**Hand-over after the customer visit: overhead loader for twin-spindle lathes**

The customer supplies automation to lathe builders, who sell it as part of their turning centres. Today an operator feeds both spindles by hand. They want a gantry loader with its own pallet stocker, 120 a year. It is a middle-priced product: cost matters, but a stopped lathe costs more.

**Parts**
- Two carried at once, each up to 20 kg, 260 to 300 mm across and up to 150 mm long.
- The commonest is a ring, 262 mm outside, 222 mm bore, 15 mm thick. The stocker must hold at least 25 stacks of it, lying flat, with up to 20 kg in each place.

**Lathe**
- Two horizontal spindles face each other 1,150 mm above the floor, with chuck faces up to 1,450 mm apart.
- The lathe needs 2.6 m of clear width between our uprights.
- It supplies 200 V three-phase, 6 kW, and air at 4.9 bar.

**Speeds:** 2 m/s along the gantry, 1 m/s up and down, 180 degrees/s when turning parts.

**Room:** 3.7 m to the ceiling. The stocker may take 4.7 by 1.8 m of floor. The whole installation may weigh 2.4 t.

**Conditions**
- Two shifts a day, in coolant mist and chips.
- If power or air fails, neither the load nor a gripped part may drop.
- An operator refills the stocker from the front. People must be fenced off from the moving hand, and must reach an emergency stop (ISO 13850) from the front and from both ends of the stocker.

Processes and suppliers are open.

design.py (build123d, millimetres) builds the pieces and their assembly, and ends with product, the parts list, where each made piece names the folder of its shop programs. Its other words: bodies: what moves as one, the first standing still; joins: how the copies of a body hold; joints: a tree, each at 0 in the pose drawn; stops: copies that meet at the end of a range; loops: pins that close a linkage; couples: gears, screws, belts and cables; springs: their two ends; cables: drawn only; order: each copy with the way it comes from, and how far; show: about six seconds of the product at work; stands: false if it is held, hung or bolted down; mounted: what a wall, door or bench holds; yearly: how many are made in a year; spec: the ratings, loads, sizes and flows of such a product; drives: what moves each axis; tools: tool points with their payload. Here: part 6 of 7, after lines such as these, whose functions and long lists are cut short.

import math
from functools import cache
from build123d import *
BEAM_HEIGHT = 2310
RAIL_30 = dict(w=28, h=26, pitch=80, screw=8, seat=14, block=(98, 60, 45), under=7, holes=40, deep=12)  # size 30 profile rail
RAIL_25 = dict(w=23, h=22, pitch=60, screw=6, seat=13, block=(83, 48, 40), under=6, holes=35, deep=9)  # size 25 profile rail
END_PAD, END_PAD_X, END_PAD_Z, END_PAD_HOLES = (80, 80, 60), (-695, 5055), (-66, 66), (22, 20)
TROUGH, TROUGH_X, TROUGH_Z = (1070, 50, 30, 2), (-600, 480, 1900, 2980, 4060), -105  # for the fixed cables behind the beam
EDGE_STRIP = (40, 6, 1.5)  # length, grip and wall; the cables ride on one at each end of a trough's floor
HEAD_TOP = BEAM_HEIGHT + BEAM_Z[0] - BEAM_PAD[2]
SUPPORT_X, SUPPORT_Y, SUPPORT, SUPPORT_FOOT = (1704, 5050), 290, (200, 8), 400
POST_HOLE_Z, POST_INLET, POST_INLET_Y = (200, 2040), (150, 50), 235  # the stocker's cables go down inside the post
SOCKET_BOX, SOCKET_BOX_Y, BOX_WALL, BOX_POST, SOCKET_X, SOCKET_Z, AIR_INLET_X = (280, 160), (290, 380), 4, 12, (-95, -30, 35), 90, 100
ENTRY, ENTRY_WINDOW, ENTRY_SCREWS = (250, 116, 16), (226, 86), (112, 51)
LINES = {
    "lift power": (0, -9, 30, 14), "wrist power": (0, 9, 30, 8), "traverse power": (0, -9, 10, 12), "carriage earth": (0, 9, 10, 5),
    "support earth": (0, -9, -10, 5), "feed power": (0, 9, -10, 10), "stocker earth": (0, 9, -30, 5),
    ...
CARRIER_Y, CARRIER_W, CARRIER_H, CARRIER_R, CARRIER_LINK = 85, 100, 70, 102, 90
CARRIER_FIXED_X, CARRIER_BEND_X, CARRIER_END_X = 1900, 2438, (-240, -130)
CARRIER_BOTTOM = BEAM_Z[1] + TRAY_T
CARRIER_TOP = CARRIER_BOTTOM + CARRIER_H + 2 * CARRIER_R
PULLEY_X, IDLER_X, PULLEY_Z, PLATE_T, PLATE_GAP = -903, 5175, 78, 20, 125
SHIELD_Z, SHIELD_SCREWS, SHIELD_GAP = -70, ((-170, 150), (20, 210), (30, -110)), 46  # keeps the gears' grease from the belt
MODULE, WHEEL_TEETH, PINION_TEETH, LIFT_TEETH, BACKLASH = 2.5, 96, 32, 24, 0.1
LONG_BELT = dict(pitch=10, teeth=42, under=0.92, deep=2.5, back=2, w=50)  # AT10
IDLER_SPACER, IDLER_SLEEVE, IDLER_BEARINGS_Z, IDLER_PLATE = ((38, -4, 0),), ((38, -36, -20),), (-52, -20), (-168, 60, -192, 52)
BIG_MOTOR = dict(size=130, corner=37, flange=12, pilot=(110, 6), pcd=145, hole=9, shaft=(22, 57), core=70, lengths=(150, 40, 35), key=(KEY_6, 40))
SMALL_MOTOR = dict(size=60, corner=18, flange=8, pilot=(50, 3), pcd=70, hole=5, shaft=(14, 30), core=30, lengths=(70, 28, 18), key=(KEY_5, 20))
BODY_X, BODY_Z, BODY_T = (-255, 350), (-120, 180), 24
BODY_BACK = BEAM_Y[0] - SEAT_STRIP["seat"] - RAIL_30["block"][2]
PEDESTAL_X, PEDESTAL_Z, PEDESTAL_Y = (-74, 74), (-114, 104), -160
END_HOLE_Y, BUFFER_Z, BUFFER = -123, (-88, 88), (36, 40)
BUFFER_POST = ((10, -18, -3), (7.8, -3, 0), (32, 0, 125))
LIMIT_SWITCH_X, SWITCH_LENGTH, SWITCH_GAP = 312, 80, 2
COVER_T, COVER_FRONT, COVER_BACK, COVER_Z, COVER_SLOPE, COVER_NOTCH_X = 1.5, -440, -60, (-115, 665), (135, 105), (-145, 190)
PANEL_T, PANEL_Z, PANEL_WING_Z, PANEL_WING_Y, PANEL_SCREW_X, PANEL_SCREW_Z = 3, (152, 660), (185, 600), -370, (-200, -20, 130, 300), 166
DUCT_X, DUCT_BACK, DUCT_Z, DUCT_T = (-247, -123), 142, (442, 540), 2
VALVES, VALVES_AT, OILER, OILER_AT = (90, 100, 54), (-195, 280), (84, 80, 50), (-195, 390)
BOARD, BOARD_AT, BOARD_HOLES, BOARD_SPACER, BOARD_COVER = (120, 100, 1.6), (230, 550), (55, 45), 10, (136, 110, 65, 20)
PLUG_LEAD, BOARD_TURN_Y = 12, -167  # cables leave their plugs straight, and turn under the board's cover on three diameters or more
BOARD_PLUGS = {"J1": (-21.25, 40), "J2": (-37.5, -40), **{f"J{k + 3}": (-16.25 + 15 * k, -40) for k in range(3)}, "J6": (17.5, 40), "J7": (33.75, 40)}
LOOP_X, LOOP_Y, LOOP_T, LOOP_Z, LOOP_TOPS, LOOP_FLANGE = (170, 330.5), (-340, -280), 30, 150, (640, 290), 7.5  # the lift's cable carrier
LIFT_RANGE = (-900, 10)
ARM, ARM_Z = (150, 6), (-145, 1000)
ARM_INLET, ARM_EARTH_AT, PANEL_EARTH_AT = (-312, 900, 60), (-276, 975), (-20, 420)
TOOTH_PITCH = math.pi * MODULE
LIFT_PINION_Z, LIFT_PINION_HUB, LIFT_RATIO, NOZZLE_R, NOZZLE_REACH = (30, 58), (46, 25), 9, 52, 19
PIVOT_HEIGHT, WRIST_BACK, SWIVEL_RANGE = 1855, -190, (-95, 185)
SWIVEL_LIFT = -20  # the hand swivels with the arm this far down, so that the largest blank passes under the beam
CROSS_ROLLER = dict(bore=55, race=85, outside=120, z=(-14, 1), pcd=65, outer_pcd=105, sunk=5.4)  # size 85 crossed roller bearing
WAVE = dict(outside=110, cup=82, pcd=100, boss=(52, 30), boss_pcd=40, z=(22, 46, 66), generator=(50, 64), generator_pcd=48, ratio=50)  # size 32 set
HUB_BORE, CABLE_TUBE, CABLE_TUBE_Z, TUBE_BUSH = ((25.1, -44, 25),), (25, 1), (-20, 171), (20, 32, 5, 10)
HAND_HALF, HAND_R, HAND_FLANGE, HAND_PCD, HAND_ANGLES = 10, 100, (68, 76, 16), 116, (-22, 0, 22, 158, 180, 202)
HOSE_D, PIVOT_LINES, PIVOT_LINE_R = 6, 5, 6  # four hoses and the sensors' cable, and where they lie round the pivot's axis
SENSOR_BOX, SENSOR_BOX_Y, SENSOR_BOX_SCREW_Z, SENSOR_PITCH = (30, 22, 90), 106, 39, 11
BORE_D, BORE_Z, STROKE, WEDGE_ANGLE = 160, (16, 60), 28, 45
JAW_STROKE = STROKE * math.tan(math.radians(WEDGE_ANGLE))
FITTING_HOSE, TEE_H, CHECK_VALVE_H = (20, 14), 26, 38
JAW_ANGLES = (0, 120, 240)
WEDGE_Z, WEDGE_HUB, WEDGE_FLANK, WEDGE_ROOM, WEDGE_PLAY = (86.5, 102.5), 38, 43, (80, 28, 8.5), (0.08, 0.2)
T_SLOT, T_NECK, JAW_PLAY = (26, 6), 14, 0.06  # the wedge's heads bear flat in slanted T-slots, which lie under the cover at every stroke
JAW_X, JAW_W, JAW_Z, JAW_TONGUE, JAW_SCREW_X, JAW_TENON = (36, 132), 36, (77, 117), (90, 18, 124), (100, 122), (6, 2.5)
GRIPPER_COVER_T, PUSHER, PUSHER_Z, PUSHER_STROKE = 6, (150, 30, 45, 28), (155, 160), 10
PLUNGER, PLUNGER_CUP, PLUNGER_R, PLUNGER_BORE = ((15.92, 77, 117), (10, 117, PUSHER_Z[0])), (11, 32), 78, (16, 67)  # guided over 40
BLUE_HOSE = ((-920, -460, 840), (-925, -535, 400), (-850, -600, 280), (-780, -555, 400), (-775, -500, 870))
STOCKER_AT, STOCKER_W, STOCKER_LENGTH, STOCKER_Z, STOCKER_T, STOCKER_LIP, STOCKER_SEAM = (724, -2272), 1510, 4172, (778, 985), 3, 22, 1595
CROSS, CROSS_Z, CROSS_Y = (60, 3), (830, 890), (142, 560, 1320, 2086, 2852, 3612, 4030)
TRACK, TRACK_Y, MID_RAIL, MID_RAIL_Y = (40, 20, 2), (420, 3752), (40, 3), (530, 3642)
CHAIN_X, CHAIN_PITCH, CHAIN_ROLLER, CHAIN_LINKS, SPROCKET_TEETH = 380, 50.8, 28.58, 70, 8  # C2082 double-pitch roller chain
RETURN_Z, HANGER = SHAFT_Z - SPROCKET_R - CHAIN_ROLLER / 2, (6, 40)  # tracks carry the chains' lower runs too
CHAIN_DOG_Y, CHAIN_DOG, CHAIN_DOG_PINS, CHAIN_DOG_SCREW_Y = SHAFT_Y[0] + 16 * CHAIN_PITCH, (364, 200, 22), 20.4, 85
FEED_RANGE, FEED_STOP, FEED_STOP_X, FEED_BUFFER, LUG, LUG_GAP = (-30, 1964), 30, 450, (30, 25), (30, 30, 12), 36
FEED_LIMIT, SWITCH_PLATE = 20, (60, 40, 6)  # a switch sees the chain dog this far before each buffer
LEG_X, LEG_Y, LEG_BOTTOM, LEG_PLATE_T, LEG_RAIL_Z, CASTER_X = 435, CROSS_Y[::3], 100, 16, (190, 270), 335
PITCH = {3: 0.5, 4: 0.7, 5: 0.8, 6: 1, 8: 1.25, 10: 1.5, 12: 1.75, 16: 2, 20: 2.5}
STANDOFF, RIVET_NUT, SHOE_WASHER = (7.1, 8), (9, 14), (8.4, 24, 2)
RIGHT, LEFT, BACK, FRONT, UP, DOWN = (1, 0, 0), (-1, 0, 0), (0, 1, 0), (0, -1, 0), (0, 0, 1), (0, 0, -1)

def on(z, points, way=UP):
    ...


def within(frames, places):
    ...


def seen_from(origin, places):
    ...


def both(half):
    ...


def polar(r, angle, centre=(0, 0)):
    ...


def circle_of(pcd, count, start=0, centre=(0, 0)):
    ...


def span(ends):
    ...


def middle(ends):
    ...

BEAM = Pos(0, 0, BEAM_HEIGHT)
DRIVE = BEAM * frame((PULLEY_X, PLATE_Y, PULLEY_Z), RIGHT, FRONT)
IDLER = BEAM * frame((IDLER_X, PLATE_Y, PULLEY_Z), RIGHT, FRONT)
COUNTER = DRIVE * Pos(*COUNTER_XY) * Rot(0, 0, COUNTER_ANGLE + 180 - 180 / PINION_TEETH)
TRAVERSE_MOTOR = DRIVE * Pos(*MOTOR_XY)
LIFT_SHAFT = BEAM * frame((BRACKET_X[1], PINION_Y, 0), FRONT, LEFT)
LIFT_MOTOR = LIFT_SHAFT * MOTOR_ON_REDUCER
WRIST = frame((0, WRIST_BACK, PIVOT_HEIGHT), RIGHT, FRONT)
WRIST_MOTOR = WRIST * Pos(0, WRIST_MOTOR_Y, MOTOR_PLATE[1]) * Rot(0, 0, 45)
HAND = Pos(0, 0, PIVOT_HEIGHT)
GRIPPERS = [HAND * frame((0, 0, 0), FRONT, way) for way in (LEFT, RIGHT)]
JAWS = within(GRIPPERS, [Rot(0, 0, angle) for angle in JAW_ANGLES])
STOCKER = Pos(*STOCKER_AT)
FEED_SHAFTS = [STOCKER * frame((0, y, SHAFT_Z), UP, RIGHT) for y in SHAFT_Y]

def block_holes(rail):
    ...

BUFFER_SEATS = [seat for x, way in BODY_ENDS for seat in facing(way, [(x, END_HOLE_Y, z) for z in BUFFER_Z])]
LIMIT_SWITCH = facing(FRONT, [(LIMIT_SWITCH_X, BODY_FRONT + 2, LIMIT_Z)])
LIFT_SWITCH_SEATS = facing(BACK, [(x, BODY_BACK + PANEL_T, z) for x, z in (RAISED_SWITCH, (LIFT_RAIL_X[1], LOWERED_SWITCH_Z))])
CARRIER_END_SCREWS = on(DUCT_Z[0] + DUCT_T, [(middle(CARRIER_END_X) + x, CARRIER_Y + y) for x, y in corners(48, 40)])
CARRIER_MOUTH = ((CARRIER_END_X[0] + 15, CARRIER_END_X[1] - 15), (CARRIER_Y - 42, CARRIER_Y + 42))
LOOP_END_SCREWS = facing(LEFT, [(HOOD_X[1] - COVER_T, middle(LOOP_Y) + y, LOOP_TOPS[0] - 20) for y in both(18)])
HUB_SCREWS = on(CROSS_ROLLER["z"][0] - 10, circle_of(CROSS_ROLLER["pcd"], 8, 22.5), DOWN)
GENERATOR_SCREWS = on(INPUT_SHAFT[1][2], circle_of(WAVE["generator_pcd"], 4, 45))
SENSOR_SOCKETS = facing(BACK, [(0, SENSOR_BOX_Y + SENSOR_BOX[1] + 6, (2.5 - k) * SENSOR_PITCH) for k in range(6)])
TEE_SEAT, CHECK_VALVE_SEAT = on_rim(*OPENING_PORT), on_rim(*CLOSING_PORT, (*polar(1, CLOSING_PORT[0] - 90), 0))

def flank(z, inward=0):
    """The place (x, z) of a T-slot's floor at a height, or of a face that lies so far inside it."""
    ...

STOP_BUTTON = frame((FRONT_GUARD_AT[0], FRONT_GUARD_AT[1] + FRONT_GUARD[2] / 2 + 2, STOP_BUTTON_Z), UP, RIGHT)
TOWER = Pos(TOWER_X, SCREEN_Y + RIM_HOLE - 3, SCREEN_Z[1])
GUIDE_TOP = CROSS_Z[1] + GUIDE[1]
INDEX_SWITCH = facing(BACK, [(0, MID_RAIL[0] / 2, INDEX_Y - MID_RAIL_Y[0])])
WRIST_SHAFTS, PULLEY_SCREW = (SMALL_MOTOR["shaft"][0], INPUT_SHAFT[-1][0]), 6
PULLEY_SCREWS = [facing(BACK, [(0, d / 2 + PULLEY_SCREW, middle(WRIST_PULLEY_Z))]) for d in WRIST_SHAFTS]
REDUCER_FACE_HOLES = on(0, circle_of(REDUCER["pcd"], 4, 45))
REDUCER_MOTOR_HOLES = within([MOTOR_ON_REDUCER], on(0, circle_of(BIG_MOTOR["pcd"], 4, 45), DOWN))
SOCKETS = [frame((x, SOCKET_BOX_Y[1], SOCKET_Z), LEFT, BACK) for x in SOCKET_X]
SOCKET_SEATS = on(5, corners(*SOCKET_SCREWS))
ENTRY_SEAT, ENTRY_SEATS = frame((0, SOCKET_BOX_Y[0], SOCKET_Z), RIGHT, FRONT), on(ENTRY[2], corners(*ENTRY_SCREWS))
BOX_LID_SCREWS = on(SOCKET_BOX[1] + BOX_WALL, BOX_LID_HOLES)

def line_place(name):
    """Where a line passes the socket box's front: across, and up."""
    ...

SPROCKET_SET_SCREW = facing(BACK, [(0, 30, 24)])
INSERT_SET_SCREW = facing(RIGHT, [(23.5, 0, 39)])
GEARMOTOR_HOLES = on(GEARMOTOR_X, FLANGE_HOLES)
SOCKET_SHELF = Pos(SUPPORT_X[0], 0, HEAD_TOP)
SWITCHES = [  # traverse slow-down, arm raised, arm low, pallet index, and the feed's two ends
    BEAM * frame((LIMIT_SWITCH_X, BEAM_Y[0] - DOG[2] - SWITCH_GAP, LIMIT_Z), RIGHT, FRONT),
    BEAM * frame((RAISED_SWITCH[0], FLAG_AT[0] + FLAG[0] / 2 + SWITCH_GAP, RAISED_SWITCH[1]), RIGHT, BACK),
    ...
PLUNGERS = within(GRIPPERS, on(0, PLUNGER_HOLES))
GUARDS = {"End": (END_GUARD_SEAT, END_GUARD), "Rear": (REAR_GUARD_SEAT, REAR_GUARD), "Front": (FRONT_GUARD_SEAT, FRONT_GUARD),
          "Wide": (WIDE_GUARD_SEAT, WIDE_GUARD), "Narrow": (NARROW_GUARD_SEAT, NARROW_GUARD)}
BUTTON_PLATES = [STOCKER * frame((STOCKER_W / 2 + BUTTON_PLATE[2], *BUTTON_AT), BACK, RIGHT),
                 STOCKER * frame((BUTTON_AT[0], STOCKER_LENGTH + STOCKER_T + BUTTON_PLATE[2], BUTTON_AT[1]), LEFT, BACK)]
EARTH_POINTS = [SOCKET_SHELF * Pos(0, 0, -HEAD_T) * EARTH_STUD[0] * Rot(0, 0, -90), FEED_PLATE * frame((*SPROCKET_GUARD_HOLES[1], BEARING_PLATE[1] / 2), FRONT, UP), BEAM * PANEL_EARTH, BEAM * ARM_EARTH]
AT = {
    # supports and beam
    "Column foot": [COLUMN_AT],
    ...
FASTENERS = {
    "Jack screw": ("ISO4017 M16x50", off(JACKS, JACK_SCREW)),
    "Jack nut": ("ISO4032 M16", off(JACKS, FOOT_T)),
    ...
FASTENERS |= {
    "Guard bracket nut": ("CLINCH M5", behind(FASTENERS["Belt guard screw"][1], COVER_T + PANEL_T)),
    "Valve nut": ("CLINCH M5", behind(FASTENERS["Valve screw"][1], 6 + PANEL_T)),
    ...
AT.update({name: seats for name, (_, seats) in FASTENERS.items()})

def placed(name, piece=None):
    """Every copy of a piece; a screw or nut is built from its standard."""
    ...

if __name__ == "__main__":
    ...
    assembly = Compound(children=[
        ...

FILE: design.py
        *placed("Socket screw"),  # Socket screw
        *placed("Air inlet nut"),  # Air inlet nut
        *placed("Rail screw"),  # Rail screw
        *placed("Switch dog screw"),  # Switch dog screw
        *placed("Carrier screw"),  # Carrier screw
        *placed("Plate bolt"),  # Plate bolt
        *placed("Slot washer"),  # Slot washer
        *placed("Post screw"),  # Post screw
        *placed("Shield screw"),  # Shield screw
        *placed("Motor washer"),  # Motor washer
        *placed("Motor bolt"),  # Motor bolt
        *placed("Motor nut"),  # Motor nut
        *placed("Motor screw"),  # Motor screw
        *placed("End screw"),  # End screw
        *placed("Band screw"),  # Band screw
        *placed("Bracket foot screw"),  # Bracket foot screw
        *placed("Belt guard screw"),  # Belt guard screw
        *placed("Axle screw"),  # Axle screw
        *placed("Tension screw"),  # Tension screw
        *placed("Chain screw"),  # Chain screw
        *placed("Tension nut"),  # Tension nut
        *placed("Block screw"),  # Block screw
        *placed("Lift block screw"),  # Lift block screw
        *placed("Lift stop screw"),  # Lift stop screw
        *placed("Bracket screw"),  # Bracket screw
        *placed("Reducer screw"),  # Reducer screw
        *placed("Clamp bolt"),  # Clamp bolt
        *placed("Clamp tie"),  # Clamp tie
        *placed("Clamp screw"),  # Clamp screw
        *placed("Panel screw"),  # Panel screw
        *placed("Valve screw"),  # Valve screw
        *placed("Board screw"),  # Board screw
        *placed("Board cover screw"),  # Board cover screw
        *placed("Carrier end screw"),  # Carrier end screw
        *placed("Lift carrier stud"),  # Lift carrier stud
        *placed("Lift carrier nut"),  # Lift carrier nut
        *placed("Cover screw"),  # Cover screw
        *placed("Cover bracket screw"),  # Cover bracket screw
        *placed("Lift rail screw"),  # Lift rail screw
        *placed("Rack screw"),  # Rack screw
        *placed("Hood screw"),  # Hood screw
        *placed("Lift carrier end screw"),  # Lift carrier end screw
        *placed("Wrist screw"),  # Wrist screw
        *placed("Lid screw"),  # Lid screw
        *placed("Sleeve screw"),  # Sleeve screw
        *placed("Ring screw"),  # Ring screw
        *placed("Stop screw"),  # Stop screw
        *placed("Hub screw"),  # Hub screw
        *placed("Flexspline screw"),  # Flexspline screw
        *placed("Spline screw"),  # Spline screw
        *placed("Generator screw"),  # Generator screw
        *placed("Motor plate screw"),  # Motor plate screw
        *placed("Wrist motor washer"),  # Wrist motor washer
        *placed("Wrist motor screw"),  # Wrist motor screw
        *placed("Pulley screw"),  # Pulley screw
        *placed("Hand screw"),  # Hand screw
        *placed("Hand bolt"),  # Hand bolt
        *placed("Sensor box screw"),  # Sensor box screw
        *placed("Hand switch nut"),  # Hand switch nut
        *placed("Gripper screw"),  # Gripper screw
        *placed("Gripper cover screw"),  # Gripper cover screw
        *placed("Wedge screw"),  # Wedge screw
        *placed("Jaw screw"),  # Jaw screw
        *placed("Pusher screw"),  # Pusher screw
        *placed("Guard bolt"),  # Guard bolt
        *placed("Guard nut"),  # Guard nut
        *placed("Tie screw"),  # Tie screw
        *placed("Tie bolt"),  # Tie bolt
        *placed("Tie nut"),  # Tie nut
        *placed("Kick panel screw"),  # Kick panel screw
        *placed("Stay screw"),  # Stay screw
        *placed("Stop button screw"),  # Stop button screw
        *placed("Pane screw"),  # Pane screw
        *placed("Pane standoff"),  # Pane standoff
        *placed("Screen end bolt"),  # Screen end bolt
        *placed("Screen screw"),  # Screen screw
        *placed("Tower nut"),  # Tower nut
        *placed("Foot nut"),  # Foot nut
        *placed("Side screw"),  # Side screw
        *placed("Side nut"),  # Side nut
        *placed("Caster nut"),  # Caster nut
        *placed("Bearing bolt"),  # Bearing bolt
        *placed("Bearing nut"),  # Bearing nut
        *placed("Sprocket screw"),  # Sprocket screw
        *placed("Bearing set screw"),  # Bearing set screw
        *placed("Gearmotor bolt"),  # Gearmotor bolt
        *placed("Sprocket guard screw"),  # Sprocket guard screw
        *placed("Shaft cover screw"),  # Shaft cover screw
        *placed("Pedestal screw"),  # Pedestal screw
        *placed("Shoe screw"),  # Shoe screw
        *placed("Dog screw"),  # Dog screw
        *placed("Pallet screw"),  # Pallet screw
        *placed("Guard bracket nut"),  # Guard bracket nut
        *placed("Valve nut"),  # Valve nut
        *placed("Board cover nut"),  # Board cover nut
        *placed("Cover nut"),  # Cover nut
        *placed("Earth nut"),  # Earth nut
        *placed("Hood nut"),  # Hood nut
        *placed("Kick panel nut"),  # Kick panel nut
        *placed("Stop button nut"),  # Stop button nut
        *placed("Screen nut"),  # Screen nut
        *placed("Shaft cover nut"),  # Shaft cover nut
    ])

# ---------------------------------------------------------------- product

WHITE, CHARCOAL, BEIGE, BLACKENED = "#d9d7cf paint", "#3c3e42 paint", "#c4b596 paint", "blackened steel"
S235, DC01, C45, FREE_CUTTING, CASE_STEEL = "mild steel S235", "steel DC01", "steel C45", "free-cutting steel 11SMnPb30", "case-hardening steel 16MnCr5"
ALLOY, CAST_ALLOY = "aluminium 6061-T6", "aluminium A356"

MADE = [
    (S235, WHITE, "Column foot, Column, Column head, Support foot, Support post, Support head, Gusset, Beam, Seat strip, End pad, Switch flag, Beam pad, "
                  "Beam cap, Beam end plate, Cable tray, Guard bracket, Back panel, Arm tube, Arm cap, Lift strip, Rack strip, Hood bracket, "
                  "Stay, Stay plate, Screen end, Screen tie, Column tie, Beam tie"),
    (S235, BEIGE, "Arm flange"),
    (DC01, WHITE, "Post cover, Cable trough, Gear shield, Gear band, Belt guard, Cable duct, Board cover, Cover front, Cover side, Cover bracket, Hood, Hood top, End guard, Rear guard, Front guard, Wide guard, "
                  "Narrow guard, Kick panel, Left screen, Right screen"),
    (S235, CHARCOAL, "Drive plate, Rear plate, Idler plate, Stop plate, Near side, Far side, End panel, Cross member, Chain track, Middle rail, Guide channel, Feed stop, "
                     "Bearing plate, Tension lug, Leg, Leg plate, Leg rail, Carrier bar, Guard boss, Sprocket guard, Track hanger, Switch plate, Button plate"),
    (DC01, CHARCOAL, "Shaft cover, Pedestal box, Pedestal front"),
    (S235, "zinc steel", "Chain dog, Pallet"),
    (S235, BLACKENED, "Switch dog, Cable tube, Swivel stop, Gripper cover, Pusher"),
    (FREE_CUTTING, BLACKENED, "Drive post, End washer, Idler spacer, Idler sleeve, Buffer post, Plunger"),
    (C45, BLACKENED, "Pulley shaft, Countershaft, Idler axle, Feed shaft, Lift stop, Belt clamp, Wrist hub, Input shaft, Gear wheel"),
    (C45, "steel", "Rack"),
    (CASE_STEEL, BLACKENED, "Drive pinion, Lift pinion, Wedge, Top jaw"),
    ("alloy steel 42CrMo4", BLACKENED, "Master jaw"),
    (ALLOY, "black anodised aluminium", "Reducer bracket, Wrist sleeve, Seal ring, Input housing, Motor plate, Hand bracket, Gripper carrier, Gripper body, Piston"),
    (CAST_ALLOY, CHARCOAL, "Carriage body"),
    (CAST_ALLOY, BEIGE, "Wrist housing, Wrist lid"),
    ("rubber NBR", "black rubber", "Lid gasket"),
    ("acetal (POM)", "black plastic", "Slide shoe, Guide shoe"),
    ("spring steel", "steel", "Pusher spring"),
    ("FR4", "green plastic", "Terminal board"),
]


def names(text):
    return text.split(", ")


def copies(text):
    """All copies of each piece in a list; "Name-2" and "Name-2:4" pick some."""
    found = []
    for item in names(text):
        name, _, pick = item.partition("-")
        first, _, last = (pick or f"1:{len(AT[name])}").partition(":")
        found += [f"{name}-{k}" for k in range(int(first), int(last or first) + 1)]
    return found


def place_of(copy):
    name, _, number = copy.partition("-")
    return AT[name][int(number) - 1]


def numbers(vector):
    return [round(v, 3) + 0 for v in vector]


def point(place, x=0, y=0, z=0):
    return numbers((place * Pos(x, y, z)).position)


def heading(place, way=UP):
    return numbers((place * Pos(way)).position - place.position)


def threads(seats, d, depth, skip=0, male=False, pitch=None):
    return [{"male": male, "d": d, "pitch": pitch or PITCH[d], "from": point(seat, z=-skip), "to": point(seat, z=-skip - depth)} for seat in seats]


def bought(name, material, finish=None, **more):
    return {"bought": name, "material": material, "finish": finish or material, **more}


ORIGIN = [Location()]
SERVO, WRIST_SERVO = "AC servo motor 2 kW 200 V 3000 rpm with 24 V brake and absolute encoder", "AC servo motor 400 W 200 V 3000 rpm with 24 V brake and absolute encoder"
LIFT_SERVO = "AC servo motor 3 kW 200 V 3000 rpm with 24 V 11 N m spring-applied brake and absolute encoder"
GUIDE_30, GUIDE_25 = "linear guide size 30, rail and ball block", "linear guide size 25, rail and ball block"
LIFT_REDUCER, STRAIN_WAVE = "right-angle planetary reducer size 115, 9:1, 260 N m", "strain wave gear set size 32, 50:1"
CROSSED_ROLLER, FLANGE_BEARING = "crossed roller bearing 55 x 120 x 15", "flange bearing unit UCF207"
GEARMOTOR = "hollow-shaft helical-bevel geared motor 0.55 kW 200 V 12.5 rpm with brake and absolute encoder"
DARK, BLACK_PLASTIC, BLACK_RUBBER = "#26272a paint", "black plastic", "black rubber"

BOUGHT = {
    "Floor anchor": bought("wedge anchor M20 x 170 with washer and nut", "steel", "zinc steel"),
    "Guard anchor": bought("wedge anchor M10 x 90 with washer and nut", "steel", "zinc steel"),
    "Stocker anchor": bought("wedge anchor M10 x 90 with washer and nut", "steel", "zinc steel"),
    "Socket box": bought("die-cast enclosure 280 x 160 x 90, IP66, with cut-outs", "aluminium", WHITE,
                         threads=threads(within(SOCKETS, SOCKET_SEATS), 4, BOX_WALL, 5) + threads(within([ENTRY_SEAT], ENTRY_SEATS), 4, BOX_WALL, ENTRY[2])
                         + threads(BOX_LID_SCREWS, 4, 14, BOX_WALL)),
    "Socket box lid": bought("lid with gasket for the enclosure 280 x 90", "aluminium", WHITE),
    "Cable entry": bought("split cable entry frame with strain-relieving gland inserts, IP66, 20 lines", "PA6", BLACK_PLASTIC),
    "Edge strip": bought("clip-on edge protection strip for 2 mm sheet, 40 long", "rubber", BLACK_RUBBER),
    "Post grommet": bought("cable grommet for a 60 mm hole", "rubber", BLACK_RUBBER),
    "Socket": bought("keyed modular industrial socket size 16B, 500 V 40 A", "aluminium", "#8b8e92 paint", grams=260),
    "Air inlet": bought("bulkhead air coupling M12 x 1, 10 bar", "brass", threads=threads(ORIGIN, 12, 18, male=True, pitch=1)),
    "Earth lug": bought("ring cable lug M6 for 6 mm2", "copper", "chrome"),
    "Earth lock washer": bought("serrated lock washer DIN 6798 A for M6", "steel", "zinc steel"),
    "Traverse rail": bought(GUIDE_30, "steel"),
    "Traverse block": bought(GUIDE_30, "steel", grams=900, threads=threads(on(RAIL_30["block"][2], block_holes(RAIL_30)), 8, RAIL_30["deep"])),
    "Lift rail": bought(GUIDE_25, "steel"),
    "Lift block": bought(GUIDE_25, "steel", grams=550, threads=threads(on(RAIL_25["block"][2], block_holes(RAIL_25)), 6, RAIL_25["deep"])),
    "Cable carrier": bought("enclosed cable carrier chain 100 x 70, radius 100", "PA6", BLACK_PLASTIC),
    "Carrier end": bought("end bracket for cable carrier 100 x 70", "PA6", BLACK_PLASTIC, threads=threads(CARRIER_END_SCREWS, 5, 14, DUCT_T)),
    "Lift carrier": bought("enclosed cable carrier chain 60 x 30, radius 80", "PA6", BLACK_PLASTIC),
    "Lift carrier end": bought("end bracket for cable carrier 60 x 30", "PA6", BLACK_PLASTIC, threads=threads(LOOP_END_SCREWS, 5, 14, COVER_T)),
    "Shaft key": bought("parallel key DIN 6885 A 8 x 7 x 28", "steel"),
    "Pulley key": bought("parallel key DIN 6885 A 8 x 7 x 50", "steel"),
    "Input key": bought("parallel key DIN 6885 A 4 x 4 x 16", "steel"),
    "Feed key": bought("parallel key DIN 6885 A 10 x 8 x 32", "steel"),
    "Gearmotor key": bought("parallel key DIN 6885 A 10 x 8 x 80", "steel"),
    # Ball bearings with both rings pressed take the larger clearance C3.
    **{f"Bearing {size} {ring} ring": bought(f"sealed ball bearing {size}, C3", "steel") for size in (6205, 6206, 6807) for ring in ("outer", "inner")},
    "Drive pulley": bought("timing pulley AT10, 42 teeth, 50 wide, bore 30 with keyway", "steel"),
    "Idler pulley": bought("timing idler pulley AT10, 42 teeth, 50 wide, bore 62", "aluminium"),
    "Counter pulley": bought("timing pulley HTD 8M, 60 teeth, 30 wide, bore 25 with keyway", "aluminium"),
    "Motor pulley": bought("timing pulley HTD 8M, 20 teeth, 30 wide, bore 22 with keyway", "steel"),
    "Wrist motor pulley": bought("timing pulley HTD 5M, 24 teeth, 15 wide, bore 14 with keyway and set screw hole", "aluminium", threads=threads(PULLEY_SCREWS[0], 4, PULLEY_SCREW + 3, -3)),
    "Wrist input pulley": bought("timing pulley HTD 5M, 48 teeth, 15 wide, bore 35 with keyway and set screw hole", "aluminium", threads=threads(PULLEY_SCREWS[1], 4, PULLEY_SCREW + 20, -20)),
    "Traverse belt": bought("steel-corded toothed belt AT10 x 50", "rubber", BLACK_RUBBER),
    "Motor belt": bought("toothed belt HTD 680 8M 30", "rubber", BLACK_RUBBER),
    "Wrist belt": bought("toothed belt HTD 425 5M 15", "rubber", BLACK_RUBBER),
    "Clamp plate": bought("belt clamping plate AT10 x 50, 180 long", "aluminium"),
    "Servo stator": bought(SERVO, "aluminium", DARK, grams=6000),
    "Servo rotor": bought(SERVO, "steel", grams=2600, threads=threads(on(BIG_MOTOR["shaft"][1], [(0, 0)]), 8, 19)),
    "Servo brake": bought(SERVO, "steel", DARK, grams=1900),
    "Servo encoder": bought(SERVO, "aluminium", DARK, grams=300),
    "Lift stator": bought(LIFT_SERVO, "aluminium", DARK, grams=7600),
    "Lift rotor": bought(LIFT_SERVO, "steel", grams=3300),
    "Lift brake": bought(LIFT_SERVO, "steel", DARK, grams=2300),
    "Lift encoder": bought(LIFT_SERVO, "aluminium", DARK, grams=300),
    "Wrist stator": bought(WRIST_SERVO, "aluminium", DARK, grams=850, threads=threads(on(0, circle_of(SMALL_MOTOR["pcd"], 4, 45)), 5, SMALL_MOTOR["flange"])),
    "Wrist rotor": bought(WRIST_SERVO, "steel", grams=380),
    "Wrist brake": bought(WRIST_SERVO, "steel", DARK, grams=400),
    "Wrist encoder": bought(WRIST_SERVO, "aluminium", DARK, grams=70),
    "Traverse buffer": bought("urethane buffer 36 x 40 with M8 stud", "rubber", BLACK_RUBBER, threads=threads(ORIGIN, 8, 12, male=True)),
    "Lift buffer": bought("urethane buffer 36 x 40 with M8 stud", "rubber", BLACK_RUBBER, threads=threads(ORIGIN, 8, 12, male=True)),
    "Feed buffer": bought("urethane buffer 30 x 25 with M8 stud", "rubber", BLACK_RUBBER, threads=threads(ORIGIN, 8, 12, male=True)),
    "Reducer case": bought(LIFT_REDUCER, "aluminium", grams=7500, threads=threads(REDUCER_FACE_HOLES, 8, 16) + threads(REDUCER_MOTOR_HOLES, 8, 16)),
    "Reducer output": bought(LIFT_REDUCER, "steel", grams=3200, threads=threads(on(LIFT_PINION_Z[1] - 1, [(0, 0)]), 8, 19)),
    "Reducer input": bought(LIFT_REDUCER, "steel", grams=800),
    "Valve manifold": bought("manifold with two 5/2 double-solenoid air valves 24 V 1 W and a pressure switch", "aluminium", grams=600),
    "Lubricator": bought("electric lubricator 24 V 5 W", "PA6", "#d8d2a8 plastic", grams=400),
    "Oil nozzle": bought("drip nozzle M5 for 4 mm oil tube", "brass", threads=threads(ORIGIN, 5, 8, male=True)),
    "Arm grommet": bought("cable grommet for a 60 mm hole", "rubber", BLACK_RUBBER),
    "Hose seal": bought("split NBR sealing insert 25, for five 6 mm lines", "rubber", BLACK_RUBBER),
    "Tube bush": bought("flared end bush for 25 x 1 tube", "PA6", BLACK_PLASTIC),
    "Rivet nut": bought("flush blind rivet nut M6", "steel", "zinc steel", threads=threads(on(RIVET_NUT[1], [(0, 0)]), 6, RIVET_NUT[1])),
    "Shoe washer": bought("large washer ISO 7093 for M8", "steel", "zinc steel"),
    "Board spacer": bought("hexagon spacer M3 x 10", "brass", threads=threads(ORIGIN, 3, 5, male=True) + threads(on(BOARD_SPACER, [(0, 0)]), 3, 7)),
    "Shield spacer": bought("hexagon spacer M5 x 70", "steel", "zinc steel", threads=threads(ORIGIN, 5, 7, male=True) + threads(on(-SHIELD_Z, [(0, 0)]), 5, 11)),
    "Proximity switch": bought("inductive proximity switch M12, 6 mm range, 24 V PNP", "brass", "chrome", grams=45, threads=threads(on(SWITCH_LENGTH, [(0, 0)]), 12, SWITCH_LENGTH, male=True, pitch=1)),
    "Switch nut": bought("sensor lock nut M12 x 1", "brass", "chrome", threads=threads(on(4, [(0, 0)]), 12, 4, pitch=1)),
    "Jaw switch": bought("magnetic proximity switch M8, 2 mT, 24 V PNP", "brass", "chrome", grams=12, threads=threads(on(30, [(0, 0)]), 8, 30, male=True, pitch=1)),
    "Seat switch": bought("inductive proximity switch M8, 2 mm range, 24 V PNP", "brass", "chrome", grams=12, threads=threads(on(30, [(0, 0)]), 8, 30, male=True, pitch=1)),
    "Sensor box": bought("sensor distributor with six keyed M8 sockets and one M12 plug, 24 V, IP67", "PA6", BLACK_PLASTIC, grams=70),
    "Bracket dowel": {"bought": "ISO2338 8x30"},
    "Wrist dowel": {"bought": "ISO2338 8x30"},
    "Hand dowel": {"bought": "ISO2338 6x20"},
    "Stop dowel": {"bought": "ISO2338 8x50"},
    "Hand pin": {"bought": "ISO2338 8x30"},
    "Dog dowel": {"bought": "ISO2338 8x30"},
    "Dog diamond pin": bought("diamond locating pin DIN 6321 C 8 x 10", "steel"),
    "Rod dowel": {"bought": "ISO2338 5x12"},
    "Stop pin": {"bought": "ISO2338 16x45"},
    "Dog pin": bought("hardened oversize dowel pin 12 u6 x 50", "steel"),
    "Lip seal": bought("shaft seal 90 x 110 x 8 FKM", "rubber", BLACK_RUBBER),
    "Crossed roller outer ring": bought(CROSSED_ROLLER, "steel"),
    "Crossed roller inner ring": bought(CROSSED_ROLLER, "steel", threads=threads(HUB_SCREWS, 5, span(CROSS_ROLLER["z"]), 10)),
    "Circular spline": bought(STRAIN_WAVE, "steel"),
    "Flexspline": bought(STRAIN_WAVE, "steel"),

    "Wave generator": bought(STRAIN_WAVE, "steel", threads=threads(GENERATOR_SCREWS, 4, span(WAVE["generator"]), 6)),
    "Air tee": bought("push-in tee M10 x 1 for 6 mm hose, with a 4 mm branch", "brass", "chrome", threads=threads(ORIGIN, 10, 8, male=True, pitch=1)),
    "Check valve": bought("screw-in pilot-operated check valve M10 x 1 for 6 mm hose, 10 bar", "brass", "chrome", threads=threads(ORIGIN, 10, 8, male=True, pitch=1)),
    "Grease nipple": bought("grease nipple DIN 71412 A M6", "steel", "zinc steel", threads=threads(ORIGIN, 6, 5, male=True)),
    "Piston guide": bought("PTFE guide strip 4 x 1.55, cut for a 160 bore", "PTFE", "#6b5b45 plastic", flexible=True),
    "Rod guide": bought("PTFE guide strip 4 x 1.55, cut for a 32 rod", "PTFE", "#6b5b45 plastic", flexible=True),
    "Piston seal": {"bought": "ORING 154x3.5"},
    "Body seal": {"bought": "ORING 160x3"},
    "Sleeve seal": {"bought": "ORING 125x3"},
    "Rod seal": {"bought": "ORING 31.5x2.5"},
    "Piston magnet": {"bought": "MAGNET 6x3"},
    **{f"{name} mesh": bought(f"welded wire mesh 20 x 20 x 2, cut for the {name.lower()} guard", "steel", "#b9b6ae paint") for name in GUARDS},
    "Window mesh": bought("welded wire mesh 120 x 40 x 2", "steel", "#8d8b85 paint"),
    "Window pane": bought("polycarbonate guard window 886 x 376 x 4", "PC", "clear"),
    "Panel pull": bought("flush panel pull 50 x 100", "PA6", "#6f7174 plastic"),
    "Knob": bought("pot magnet 36 with knob", "steel", DARK),
    "Stop button": bought("emergency stop button in a box, two NC contacts 24 V", "PA6", "#c0281e plastic", grams=220),
    "Signal tower": bought("three-colour signal tower 24 V 3 W", "PC", "#c0603c plastic", grams=380, threads=threads(ORIGIN, 12, 16, male=True)),
    **{name: bought(f"levelling foot 80, M16 x 120{kind}", "steel", "zinc steel", threads=threads(on(LEG_BOTTOM + 50, [(0, 0)]), 16, LEG_BOTTOM + 20, male=True))
       for name, kind in (("Levelling foot", ""), ("Anchor foot", ", with fixing lug"))},
    "Caster": bought("stem caster 125, M12", "steel", DARK, grams=2200, threads=threads(on(span(LEG_RAIL_Z) + 16, [(0, 0)]), 12, 30, male=True)),
    "Flange bearing housing": bought(FLANGE_BEARING, "cast iron", DARK, grams=1050),
    "Flange bearing insert": bought(FLANGE_BEARING, "steel", grams=450, threads=threads(INSERT_SET_SCREW, 8, 6)),
    "Sprocket": bought("sprocket for C2082 chain, 8 teeth, bore 35 with keyway", "steel", BLACKENED, threads=threads(SPROCKET_SET_SCREW, 8, 12)),
    "Chain": bought("double-pitch roller chain C2082, 148 links", "steel", "#6c6c6a paint", grams=22000),
    "Gearmotor": bought(GEARMOTOR, "aluminium", DARK, grams=30000, threads=threads(GEARMOTOR_HOLES, 12, 20)),
    "Gearmotor sleeve": bought(GEARMOTOR, "steel", grams=3000),
    "Ring blank": bought("turned steel ring 262 x 222 x 15", "steel", prop=True),
}

pieces = {name: {"folder": name.lower().replace(" ", "_"), "material": material, "finish": finish} for material, finish, text in MADE for name in names(text)}
pieces["Buffer post"]["threads"] = threads(ORIGIN, 10, span(BUFFER_POST[0][1:]), -BUFFER_POST[0][2], male=True)
pieces["Carriage body"]["threads"] = threads(BUFFER_SEATS, 10, 21) + threads(LIMIT_SWITCH, 12, BODY_T - 2, pitch=1)
pieces["Back panel"]["threads"] = threads(LIFT_SWITCH_SEATS, 12, PANEL_T, pitch=1)
pieces["Middle rail"]["threads"] = threads(INDEX_SWITCH, 12, MID_RAIL[1], pitch=1)
pieces["Switch plate"]["threads"] = threads(ORIGIN, 12, SWITCH_PLATE[2], pitch=1)
pieces["Leg plate"]["threads"] = threads(on(LEG_PLATE_T, [(0, 0)]), 16, LEG_PLATE_T)
pieces["Tension lug"]["threads"] = threads(on(LUG[2], [(0, 0)]), 10, LUG[2])
pieces.update(BOUGHT)

# Screws that clamp less than their diameter stretch too little to stay tight, so these are bought with a polyamide patch on the thread (DIN 267-28).
PATCHED = names("Post cover screw, Socket box screw, Carrier screw, Shield screw, End screw, Band screw, Bracket foot screw, Belt guard screw, Axle screw, Panel screw, Board screw, "
                "Board cover screw, Cover screw, Cover bracket screw, Hood screw, Jaw screw, Pusher screw, Guard bolt, Tie screw, Tie bolt, Kick panel screw, Stay screw, Screen end bolt, "
                "Screen screw, Side screw, Sprocket guard screw, Shaft cover screw, Pedestal screw")
pieces.update({name: {"bought": standard + " with thread lock patch" * (name in PATCHED)} for name, (standard, _) in FASTENERS.items()})

JAW_NUMBERS = [(g + 1, g * len(JAW_ANGLES) + k + 1) for g in range(len(GRIPPERS)) for k in range(len(JAW_ANGLES))]

bodies = {
    "frame": [],
    "carriage": copies("Traverse block, Carriage body, Block screw, Belt clamp, Clamp bolt, Clamp tie, Clamp plate, Clamp screw, Buffer post, Traverse buffer, Lift block, "
                       "Lift block screw, Lift stop, Lift stop screw, Stop dowel, Lift buffer, Reducer bracket, Bracket dowel, Bracket screw, Reducer case, Reducer screw, "
                       "Oil nozzle, Earth lug-3, Earth lock washer-3, Earth screw-3, Earth nut, Valve nut, Board cover nut, Cover nut, "
                       "Lift stator, Lift brake, Lift encoder, Motor screw, Back panel, Panel screw, Cable duct, Carrier end, Carrier end screw, "
                       "Valve manifold, Lubricator, Valve screw, Board spacer, Terminal board, Board screw, Board cover, Board cover screw, Proximity switch-1:3, "
                       "Switch nut-1:3, Lift carrier, Lift carrier stud, Lift carrier nut, Cover front, Cover side, Cover bracket, Cover screw, Cover bracket screw"),
    "arm": copies("Arm tube, Arm flange, Arm cap, Lift strip, Lift rail, Lift rail screw, Rack strip, Rack, Rack screw, Switch flag, Hood bracket, Hood, Hood top, "
                  "Hood screw, Lift carrier end, Lift carrier end screw, Wrist housing, Wrist dowel, Wrist screw, Lid gasket, Wrist lid, Lid screw, Wrist sleeve, "
                  "Seal ring, Sleeve screw, Lip seal, Crossed roller outer ring, Circular spline, Spline screw, Input housing, Bearing 6807 outer ring, Motor plate, "
                  "Motor plate screw, Wrist stator, Wrist brake, Wrist encoder, Wrist motor screw, Wrist belt, Sleeve seal, Hood nut, Arm grommet, "
                  "Earth lug-4, Earth lock washer-4, Earth screw-4, Ring screw, Swivel stop, Stop screw, Wrist motor washer"),
    "hand": copies("Wrist hub, Crossed roller inner ring, Hub screw, Cable tube, Tube bush, Flexspline, Flexspline screw, Hand dowel, Hand bracket, Hand screw, Stop pin, "
                   "Hose seal, Hand pin, Hand bolt, Gripper carrier, Air tee, Check valve, Sensor box, Sensor box screw, Jaw switch, Seat switch, Hand switch nut, "
                   "Gripper body, Body seal, Rod seal, Rod guide, Gripper cover, Gripper cover screw, Grease nipple, Gripper screw, Pusher spring"),
    "pulley shaft": copies("Pulley shaft, Gear wheel, Drive pulley, Pulley key, Bearing 6206 inner ring-1:2"),
    "countershaft": copies("Countershaft, Drive pinion, Counter pulley, Shaft key, Bearing 6205 inner ring, End washer-1, End screw-1"),
    "traverse rotor": copies("Servo rotor, Motor pulley, End washer-2, End screw-2"),
    "idler": copies("Idler pulley, Bearing 6206 outer ring-3:4"),
    "lift pinion": copies("Reducer output, Lift pinion, End washer-3, End screw-3"),
    "lift rotor": copies("Lift rotor, Reducer input"),
    "wrist input": copies("Wave generator, Input shaft, Input key, Generator screw, Bearing 6807 inner ring, Wrist input pulley, Pulley screw-2"),
    "wrist rotor": copies("Wrist rotor, Wrist motor pulley, Pulley screw-1"),
    **{f"piston {g}": copies(f"Piston-{g}, Piston seal-{g}, Piston guide-{g}, Piston magnet-{g}, Rod dowel-{g}, Wedge-{g}, Wedge screw-{g}") for g in (1, 2)},
    **{f"jaw {k}": copies(f"Master jaw-{k}, Top jaw-{k}, Jaw screw-{2 * k - 1}:{2 * k}") for _, k in JAW_NUMBERS},
    **{f"pusher {g}": copies(f"Pusher-{g}, Plunger-{3 * g - 2}:{3 * g}, Pusher screw-{3 * g - 2}:{3 * g}") for g in (1, 2)},
    "pallets": copies("Carrier bar, Slide shoe, Guide shoe, Shoe washer, Shoe screw, Chain dog, Dog screw, Dog dowel, Dog diamond pin, Dog pin, Pallet, Pallet screw, Ring blank"),
    "feed shaft": copies("Feed shaft-1, Feed key-1:2, Gearmotor key, Flange bearing insert-1:2, Bearing set screw-1:2, Sprocket-1:2, Sprocket screw-1:2, Gearmotor sleeve"),
    "tail shaft": copies("Feed shaft-2, Feed key-3:4, Flange bearing insert-3:4, Bearing set screw-3:4, Sprocket-3:4, Sprocket screw-3:4"),
}


def joined(kind, *pairs):
    """Joins between two lists: each copy of the longer list with its share of the shorter."""
    found = []
    for first, second in pairs:
        a, b = copies(first), copies(second)
        count = max(len(a), len(b))
        found += [[a[k * len(a) // count], b[k * len(b) // count], kind] for k in range(count)]
    return found


joins = [
    *joined("weld", ("Column foot, Column head", "Column"), ("Support foot", "Support post"), ("Support head", "Support post"), ("Gusset", "Support post"),
            ("Gusset", "Support head"), ("Seat strip, End pad, Beam pad, Beam cap, Beam end plate, Cable tray, Cable trough", "Beam"),
            ("Cable duct", "Back panel"), ("Cover side", "Cover front"), ("Cover bracket", "Cover side"), ("Hood top", "Hood"),
            ("Arm flange, Arm cap, Lift strip, Rack strip, Switch flag, Hood bracket", "Arm tube"),
            *((f"{name} mesh", f"{name} guard") for name in GUARDS), ("Window mesh", "Left screen, Right screen"), ("Stay plate", "Stay"),
            ("Near side", "Far side"), ("Near side", "End panel-1"), ("Far side", "End panel-2"),
            *((f"Near side-{k}", "Cross member-1:3") for k in (1, 2)), *((f"Far side-{k}", "Cross member-4:7") for k in (1, 2)),
            *((rail, "Cross member-2:6") for rail in copies("Chain track-1:2, Middle rail, Guide channel")),
            *((f"Track hanger-{pick}", other) for pick, k in (("1:5", 4), ("6:10", 3)) for other in ("Cross member-2:6", f"Chain track-{k}")),
            ("Switch plate", "Chain track-1"), ("Switch plate", "Guide channel-2"), ("Button plate", "Near side-2, End panel-2"),
            *((f"Feed stop-{k}, Feed stop-{k + 2}", f"Guide channel-{3 - k}") for k in (1, 2)),
            *(("Bearing plate-1:2, Bearing plate-5", member) for member in copies("Cross member-1:2")), *(("Bearing plate-3:4", member) for member in copies("Cross member-6:7")),
            ("Tension lug", "Bearing plate-3:4"), ("Leg", "Cross member-1, Cross member-4, Cross member-7"), ("Leg plate", "Leg"), ("Leg", "Leg rail"), ("Pedestal box", "Leg-1:2"),
            ("Guard boss", "Far side-2")),
    *joined("press", ("Bearing 6206 outer ring-1:2", "Drive plate, Rear plate"), ("Bearing 6205 outer ring", "Drive plate, Rear plate"),
            ("Bearing 6206 inner ring-1:2", "Pulley shaft"), ("Bearing 6205 inner ring", "Countershaft"), ("Bearing 6206 outer ring-3:4", "Idler pulley"),
            ("Bracket dowel, Stop dowel", "Carriage body"), ("Wrist dowel", "Arm flange"), ("Hand dowel", "Wrist hub"),
            ("Lip seal", "Seal ring"), ("Bearing 6807 outer ring", "Input housing"), ("Bearing 6807 inner ring", "Input shaft"),
            ("Rod dowel", "Piston"), ("Dog pin", "Chain dog"), ("Dog dowel", "Chain dog"), ("Dog diamond pin", "Chain dog"), ("Arm grommet", "Arm tube"), ("Post grommet", "Support post"),
            ("Hose seal, Stop pin, Hand pin", "Hand bracket"),
            ("Guard bracket nut", "Guard bracket"), ("Valve nut, Board cover nut, Cover nut, Earth nut, Lift carrier stud", "Back panel"),
            ("Hood nut", "Hood bracket"), ("Kick panel nut", "End guard"), ("Stop button nut", "Front guard"), ("Pane standoff", "Left screen, Right screen"),
            ("Screen nut-1:3", "Screen end"), ("Screen nut-4:7", "Screen tie"), ("Shaft cover nut", "Shaft cover")),
    *joined("crimp", ("Rivet nut", "Leg-1:2")),
    *joined("clamp", ("Edge strip", "Cable trough")),
    *joined("magnet", ("Knob", "Right screen")),
    *joined("glue", ("Piston magnet", "Piston"), ("Cable tube", "Wrist hub"), ("Tube bush", "Cable tube")),
    *joined("rests", ("Ring blank-1:3", "Pallet-1"), ("Ring blank-4:15", "Ring blank-1:12"), ("Ring blank-16:17", "Ring blank-13:14"), ("Ring blank-16:17", "Ring blank-14:15")),
]


def joint(name, kind, on_body, moves, place, way=UP, **more):
    return {"name": name, "type": kind, "on": on_body, "moves": moves, "at": point(place), "axis": heading(place, way), **more}


def shaft(name, on_body, place):
    return joint(name, "hinge", on_body, name, place)


BUFFER_REACH = BUFFER_POST[-1][2] + BUFFER[1]
TRAVERSE_RANGE = (END_PAD_X[0] + END_PAD[0] / 2 - BODY_X[0] + BUFFER_REACH, IDLER_X + IDLER_PLATE[0] - BODY_X[1] - BUFFER_REACH)
LATHE_X, LATHE_LIFT = 3400, -700

joints = [
    joint("traverse", "slide", "frame", "carriage", BEAM * Pos(0, BODY_BACK), RIGHT, range=TRAVERSE_RANGE),
    # The whole stroke is used in the lathe only; over the stocker the controller stops the hand above the pallets.
    joint("lift", "slide", "carriage", "arm", BEAM * Pos(0, PEDESTAL_Y), range=LIFT_RANGE, after={"traverse": LATHE_X}),
    joint("swivel", "hinge", "arm", "hand", WRIST, range=SWIVEL_RANGE, after={"lift": SWIVEL_LIFT}),
    *(joint(f"grip {g}", "slide", "hand", f"piston {g}", GRIPPERS[g - 1] * Pos(0, 0, middle(BORE_Z)), range=both(STROKE / 2)) for g in (1, 2)),
    *(joint(f"jaw {k}", "slide", "hand", f"jaw {k}", JAWS[k - 1] * Pos(middle(JAW_X), 0, middle(JAW_Z)), RIGHT, range=numbers(both(JAW_STROKE / 2))) for _, k in JAW_NUMBERS),
    *(joint(f"pusher {g}", "slide", "hand", f"pusher {g}", GRIPPERS[g - 1] * Pos(0, 0, PUSHER_Z[0]), range=(-PUSHER_STROKE, 0)) for g in (1, 2)),
    joint("feed", "slide", "frame", "pallets", STOCKER * Pos(0, CHAIN_DOG_Y, GUIDE_TOP), BACK, range=FEED_RANGE),
    shaft("pulley shaft", "frame", DRIVE),
    shaft("countershaft", "frame", COUNTER),
    shaft("traverse rotor", "frame", TRAVERSE_MOTOR),
    shaft("idler", "frame", IDLER),
    shaft("lift pinion", "carriage", LIFT_SHAFT),
    shaft("lift rotor", "carriage", LIFT_MOTOR),
    shaft("wrist input", "arm", WRIST),
    shaft("wrist rotor", "arm", WRIST_MOTOR),
    shaft("feed shaft", "frame", FEED_SHAFTS[0]),
    shaft("tail shaft", "frame", FEED_SHAFTS[1]),
]

stops = [
    {"joint": name, "at": at, "between": copies(pair)}
    for name, ends, pairs in [
        ("traverse", TRAVERSE_RANGE, ("Traverse buffer-1, Stop plate", "Traverse buffer-4, Idler plate")),
        ("lift", LIFT_RANGE, ("Arm cap, Lift buffer-2", "Arm flange, Lift buffer-1")),
        ("swivel", SWIVEL_RANGE, ("Stop pin, Swivel stop",) * 2),
        ("feed", FEED_RANGE, ("Slide shoe-1, Feed buffer-2", "Slide shoe-4, Feed buffer-4")),
        *((f"grip {g}", both(STROKE / 2), (f"Piston-{g}, Gripper carrier", f"Piston-{g}, Gripper body-{g}")) for g in (1, 2)),
        *((f"pusher {g}", (-PUSHER_STROKE, 0), (f"Plunger-{3 * g}, Gripper body-{g}", f"Plunger-{3 * g}, Gripper cover-{g}")) for g in (1, 2)),
    ]
    for at, pair in zip(ends, pairs)
]

SLOT_WAY = (math.sin(math.radians(WEDGE_ANGLE)), 0, -math.cos(math.radians(WEDGE_ANGLE)))
HEAD_X, HEAD_Z = flank(middle(WEDGE_Z), T_SLOT[1] / 2)
loops = [
    {"between": [f"jaw {k}", f"piston {g}"], "type": "slot", "at": point(JAWS[k - 1], HEAD_X, 0, HEAD_Z), "axis": heading(JAWS[k - 1], BACK), "along": heading(JAWS[k - 1], SLOT_WAY)}
    for g, k in JAW_NUMBERS
]

couples = [
    {"follows": "pulley shaft", "drive": "traverse", "between": copies("Drive pulley, Belt clamp-1"), "belt": "Traverse belt-1", "ratio": 360 / LONG_BELT["teeth"] / LONG_BELT["pitch"]},
    {"follows": "idler", "drive": "pulley shaft", "between": copies("Idler pulley, Drive pulley"), "belt": "Traverse belt-1"},
    {"follows": "countershaft", "drive": "pulley shaft", "between": copies("Drive pinion, Gear wheel"), "ratio": -WHEEL_TEETH / PINION_TEETH},
    {"follows": "traverse rotor", "drive": "countershaft", "between": copies("Motor pulley, Counter pulley"), "belt": "Motor belt-1"},
    {"follows": "lift pinion", "drive": "lift", "between": copies("Lift pinion, Rack"), "ratio": 360 / LIFT_TEETH / TOOTH_PITCH},
    {"follows": "lift rotor", "drive": "lift pinion", "between": copies("Reducer input, Reducer output"), "ratio": LIFT_RATIO, "unit": True},
    {"follows": "wrist input", "drive": "swivel", "between": copies("Wave generator, Flexspline"), "ratio": -WAVE["ratio"], "unit": True},
    {"follows": "wrist rotor", "drive": "wrist input", "between": copies("Wrist motor pulley, Wrist input pulley"), "belt": "Wrist belt-1"},
    *({"follows": "feed shaft", "drive": "feed", "between": copies(f"Sprocket-{k}, Dog pin-{pin}"), "belt": f"Chain-{k}", "ratio": -360 / SPROCKET_TEETH / CHAIN_PITCH}
      for k in (1, 2) for pin in (2 * k - 1, 2 * k)),
    *({"follows": "tail shaft", "drive": "feed shaft", "between": copies(f"Sprocket-{k + 2}, Sprocket-{k}"), "belt": f"Chain-{k}"} for k in (1, 2)),
]

springs = [
    {"copy": f"Pusher spring-{k}", "from": ["hand", point(PLUNGERS[k - 1], z=PLUNGER_BORE[1])], "to": [f"pusher {g}", point(PLUNGERS[k - 1], z=PLUNGER[0][1] + PLUNGER_CUP[1])]}
    for g, k in JAW_NUMBERS
]


def cable(d, finish, *legs):
    """A cable through the corners of each body's leg; a corner may give its own radius as a fourth number."""
    turns = [(body, Vector(corner[:3]), (*corner, 3.5 * d)[3]) for body, leg in legs for corner in leg]
    runs = [b[1] - a[1] for a, b in zip(turns, turns[1:])]
    through = [(turns[0][0], turns[0][1], runs[0])]
    room = [0.49 * run.length for run in runs]
    room[-1] = max(room[-1], runs[-1].length - PLUG_LEAD)
    for (body, at, r), before, after, *most in zip(turns[1:], runs, runs[1:], room, room[1:]):
        cut = min(max(r * math.tan(math.radians(before.get_angle(after)) / 2), d), *most)
        through += [(body, at - before.normalized() * cut, before), (body, at + after.normalized() * cut, after)]
    through.append((turns[-1][0], turns[-1][1], runs[-1]))
    return {"d": d, "finish": finish, "through": [[body, numbers(at), numbers(way.normalized())] for body, at, way in through]}


def coiled(d, finish, line, r, turns):
    """A self-coiling hose round a line, four points to the turn: stretched between two points, with its ends run in to them, or hanging in a loop."""
    line, count, hangs = [Vector(p) for p in line], 4 * turns, len(line) > 2
    path = Edge.make_spline(line, [Vector(DOWN), Vector(UP)] if hangs else None)
    square = (line[1] - line[0]).cross(line[-1] - line[0]) if hangs else Vector(RIGHT)

    def around(k):
        way, turn = path % (k / count), k * math.pi / 2
        across = (square - way * square.dot(way)).normalized()
        return path @ (k / count) + (across * math.cos(turn) + across.cross(way) * math.sin(turn)) * r * (hangs or 0 < k < count)

    step = 0.01 if hangs else 1
    ways = [(around(min(k + step, count)) - around(max(k - step, 0))).normalized() for k in range(count + 1)]
    return {"d": d, "finish": finish, "through": [["frame", numbers(around(k)), numbers(way)] for k, way in enumerate(ways)]}


def up_at(corners_):
    return [(x, y, z + BEAM_HEIGHT, *r) for x, y, z, *r in corners_]


def in_frame(place, corners_):
    return [point(place, *corner) for corner in corners_]


def line_cable(name, finish, *legs):
    return cable(LINES[name][3], finish, *legs)


def from_socket(name, y):
    """From a socket's terminals across the box and out through the cable entry."""
    x, z = line_place(name)
    return in_frame(SOCKET_SHELF, [(x, SOCKET_BOX_Y[1] - 12, z), (x, y, z)])


def to_carriage(name, lane):
    """From a socket through the carrier on the beam and the duct, to just inside the carriage's back panel."""
    y, x = CARRIER_Y - 33 + 11 * lane, CARRIER_MOUTH[0][0] + 9 + 11 * lane
    low, high, bend = CARRIER_BOTTOM + CARRIER_H / 2, CARRIER_TOP - CARRIER_H / 2, CARRIER_BEND_X + CARRIER_R
    first = from_socket(name, 224 - 9 * lane)
    sx, sy, _ = first[-1]
    return (("frame", first + up_at([(sx, sy, low), (sx, y, low), (bend, y, low, CARRIER_R), (bend, y, high, CARRIER_R)])),
            ("carriage", up_at([(x, y, high), (x, y, 490), (x, -150, 490)])))


def to_arm(dx, y, z):
    """From the carriage's right side through the lift's carrier, to just under the step of the hood."""
    (x0, x1), r = LOOP_X, span(LOOP_X) / 2 + dx
    return (("carriage", up_at([(x1 + dx, -150, z), (x1 + dx, y, z), (x1 + dx, y, LOOP_Z - r, r), (x0 - dx, y, LOOP_Z - r, r)])),
            ("arm", up_at([(x0 - dx, y, 680), (130 - dx, y, 760)])))


def to_wrist(dx, y, z):
    """On through the grommet and down the arm, to the top of the wrist."""
    inlet = ARM_INLET[1] - dx
    return *to_arm(dx, y, z), ("arm", up_at([(130 - dx, y, inlet), (dx, y, inlet), (dx, y + 25, 700), (dx, y + 25, ARM_Z[0] - 100)]))


def through_pivot(k, turn_y, *onward):
    """Round the wrist's motor and belt, back through the tube in the pivot, and out between the bracket and the grippers."""
    dx, dy = circle_of(2 * PIVOT_LINE_R, PIVOT_LINES, 90)[k]
    x, z = math.copysign(49 + dy, dx), CABLE_TUBE_Z[1] + 24
    return (("arm", in_frame(WRIST, [(x, 190, 150), (x, 150, z), (x, dy, z), (dx, dy, z)])),
            ("hand", in_frame(HAND, [(dx, turn_y, dy), (onward[0][0], turn_y, dy), *onward])))


def board_plug(name, out):
    x, y = BOARD_PLUGS[name]
    x, z = BOARD_AT[0] + x, BOARD_AT[1] + y
    return up_at([(x, BODY_BACK - BOARD_SPACER - BOARD[2], z), (x, BOARD_TURN_Y, z), (x, BOARD_TURN_Y, BOARD_AT[1] + out)])


def air_hose(g, closing):
    """From a valve to a gripper's tee, which opens it, or to its check valve, which closes it."""
    side, k, (reach, high) = (-1, 1)[g], 2 * g + closing, FITTING_HOSE
    x, z, out, level = VALVES_AT[0] + 15 * side, VALVES_AT[1] + (-15, 15)[closing], -205 + 8 * closing, 420 + 7 * k
    fitting = seen_from(HAND, GRIPPERS)[g] * (TEE_SEAT, CHECK_VALVE_SEAT)[closing]
    port, before = point(fitting, reach, 0, high), point(fitting, reach + 26, 0, high)
    onward = [before, port] if closing else [(before[0], -115, -side * 62), before, port]
    return cable(HOSE_D, "blue plastic", ("carriage", up_at([(x, BODY_BACK - VALVES[2], z), (x, out, z), (x, out, level), (x + 30, -165, level), (-100, -150, level)])),
                 *to_wrist((-5, 5)[closing], -311 - 7 * g, level), *through_pivot(k + 1, -115, *onward))


def pilot_hose(g):
    """The opening pressure lifts the check valve, so the jaws let go only when they are told to."""
    tee, valve = AT["Air tee"][g], AT["Check valve"][g]
    return cable(4, "blue plastic", ("hand", [point(tee, z=TEE_H), point(tee, z=TEE_H + 30), point(valve, z=CHECK_VALVE_H + 20), point(valve, z=CHECK_VALVE_H)]))


def hand_cable():
    first, r, plug = board_plug("J2", -110), HAND_R + 8, (0, SENSOR_BOX_Y + SENSOR_BOX[1] / 2, -SENSOR_BOX[2] / 2 - 14)
    round_rim = [(-36, -r, -45), (-36, -45, -r), (-20, 45, -r), (*plug[:2], -r), plug]
    return cable(HOSE_D, GREY, ("carriage", first + up_at([(first[0][0], -150, 405)])), *to_wrist(0, -327, 405), *through_pivot(0, -r, *round_rim))


def sensor_lead(switch, socket):
    socket = HAND * SENSOR_SOCKETS[socket]
    return cable(3, BLACK_RUBBER, ("hand", [point(switch, z=38), point(switch, z=70), point(socket, z=24), point(socket)]))


def behind_panel(plug, switch, lane):
    """From the board out through the duct and down to a switch's plug behind the back panel."""
    end, x, top = point(switch, z=SWITCH_LENGTH + 12), -141 - 6 * lane, 570 + 6 * lane
    way = up_at([(-60, -125, 375 - 6 * lane), (x, -135, 470), (x, -80, 480), (x, -80, top), (end[0], -60, top)])
    return cable(4, BLACK_RUBBER, ("carriage", board_plug(plug, -160 - 6 * lane) + way + [(end[0], -55, end[2]), end]))


def down_post(name, lane, floor_x, *onward):
    """Through the support's head, down inside its post and out by the grommet; then on the floor under the stocker."""
    d, (x, z), (dy, dz) = LINES[name][3], line_place(name), polar(16, 40 * lane)
    y, inside, outside = min(POST_INLET_Y + 0.7 * (SOCKET_Z - 10 - z), SOCKET_BOX_Y[0] - ENTRY[2] - 3.5 * d), max(x, -52), -SUPPORT_FOOT / 2 - 40 - dz
    lane_y, lane_z = SUPPORT_Y + dy, POST_HOLE_Z[0] + dz
    way = [(inside, y, HEAD_TOP - 10), (dz, lane_y, 3 * lane_z), (dz, lane_y, lane_z), (outside, lane_y, lane_z), (outside, lane_y, d / 2)]
    return ("frame", from_socket(name, y) + in_frame(Pos(SUPPORT_X[0]), way) + [(floor_x, lane_y, d / 2), (floor_x, onward[0][1], d / 2), *onward])


def under_stocker(name, finish, lane, plug):
    return line_cable(name, finish, down_post(name, lane, plug[0], plug))


def up_the_leg(name, finish, lane, plug):
    """Up behind the stocker's middle leg, and on under its frame, where it is tied."""
    x, y, z = STOCKER_AT[0] + LEG_X - 35 - 7 * lane, STOCKER_AT[1] + LEG_Y[1] + CROSS[0], RETURN_Z - TRACK[1] - 15 - lane
    return line_cable(name, finish, down_post(name, lane, x, (x, y, z), (x, plug[1], z), (*plug[:2], z), plug))


def along_trough(name, y, end_x):
    first, floor = from_socket(name, y), BEAM_HEIGHT + TROUGH_Z + TROUGH[3] + EDGE_STRIP[2] + LINES[name][3] / 2
    return first + [(first[-1][0] + math.copysign(200, end_x), y, floor), (end_x, y, floor)]


def to_traverse_motor(name, finish, y, end):
    return line_cable(name, finish, ("frame", along_trough(name, y, -590) + [(-590, y, end[2]), (-590, end[1], end[2]), end]))


POWER, SIGNAL, GREY, EARTH = "orange rubber", BLACK_RUBBER, "grey rubber", "green plastic"
LIFT_POWER_PLUG, LIFT_ENCODER_PLUG = point(LIFT_MOTOR, 75, 0, -162), point(LIFT_MOTOR, 53, 0, -249.5)
GEARMOTOR_PLUG, FEED_ENCODER_PLUG = point(FEED_SHAFTS[0], -260, 30, 0), point(FEED_SHAFTS[0], -445, -70, 15)
LIMIT_PLUG, _, _, INDEX_PLUG, *FEED_LIMIT_PLUGS = (point(switch, z=SWITCH_LENGTH + 12) for switch in SWITCHES)
BUTTON_PLUG, OIL_PORT, TOWER_PLUG = point(STOP_BUTTON), point(AT["Oil nozzle"][0], 0, 12, NOZZLE_REACH), point(TOWER, z=-16)
NEAR_BUTTON_PLUG, FAR_BUTTON_PLUG = (point(plate, 0, -30, 20) for plate in BUTTON_PLATES)
SUPPORT_LUG, STOCKER_LUG, PANEL_LUG, ARM_LUG = (point(place, 22, 0, 3) for place in EARTH_POINTS)
BLUE_COIL = coiled(9, "#1f3f8f plastic", BLUE_HOSE, 38, 40)
_, COIL_START, COIL_WAY = BLUE_COIL["through"][0]
PEDESTAL_SIDE, UNDER_SKIRT = STOCKER_AT[0] + LEG_X + CROSS[0], STOCKER_Z[0] - 10

cables = [
    line_cable("lift power", POWER, *to_carriage("lift power", 0), ("carriage", up_at([(LIFT_POWER_PLUG[0], -150, 478)]) + [(*LIFT_POWER_PLUG[:2], BEAM_HEIGHT + 430), LIFT_POWER_PLUG])),
    line_cable("lift encoder", SIGNAL, *to_carriage("lift encoder", 1),
               ("carriage", up_at([(LIFT_ENCODER_PLUG[0], -150, 466)]) + [(*LIFT_ENCODER_PLUG[:2], BEAM_HEIGHT + 420), LIFT_ENCODER_PLUG])),
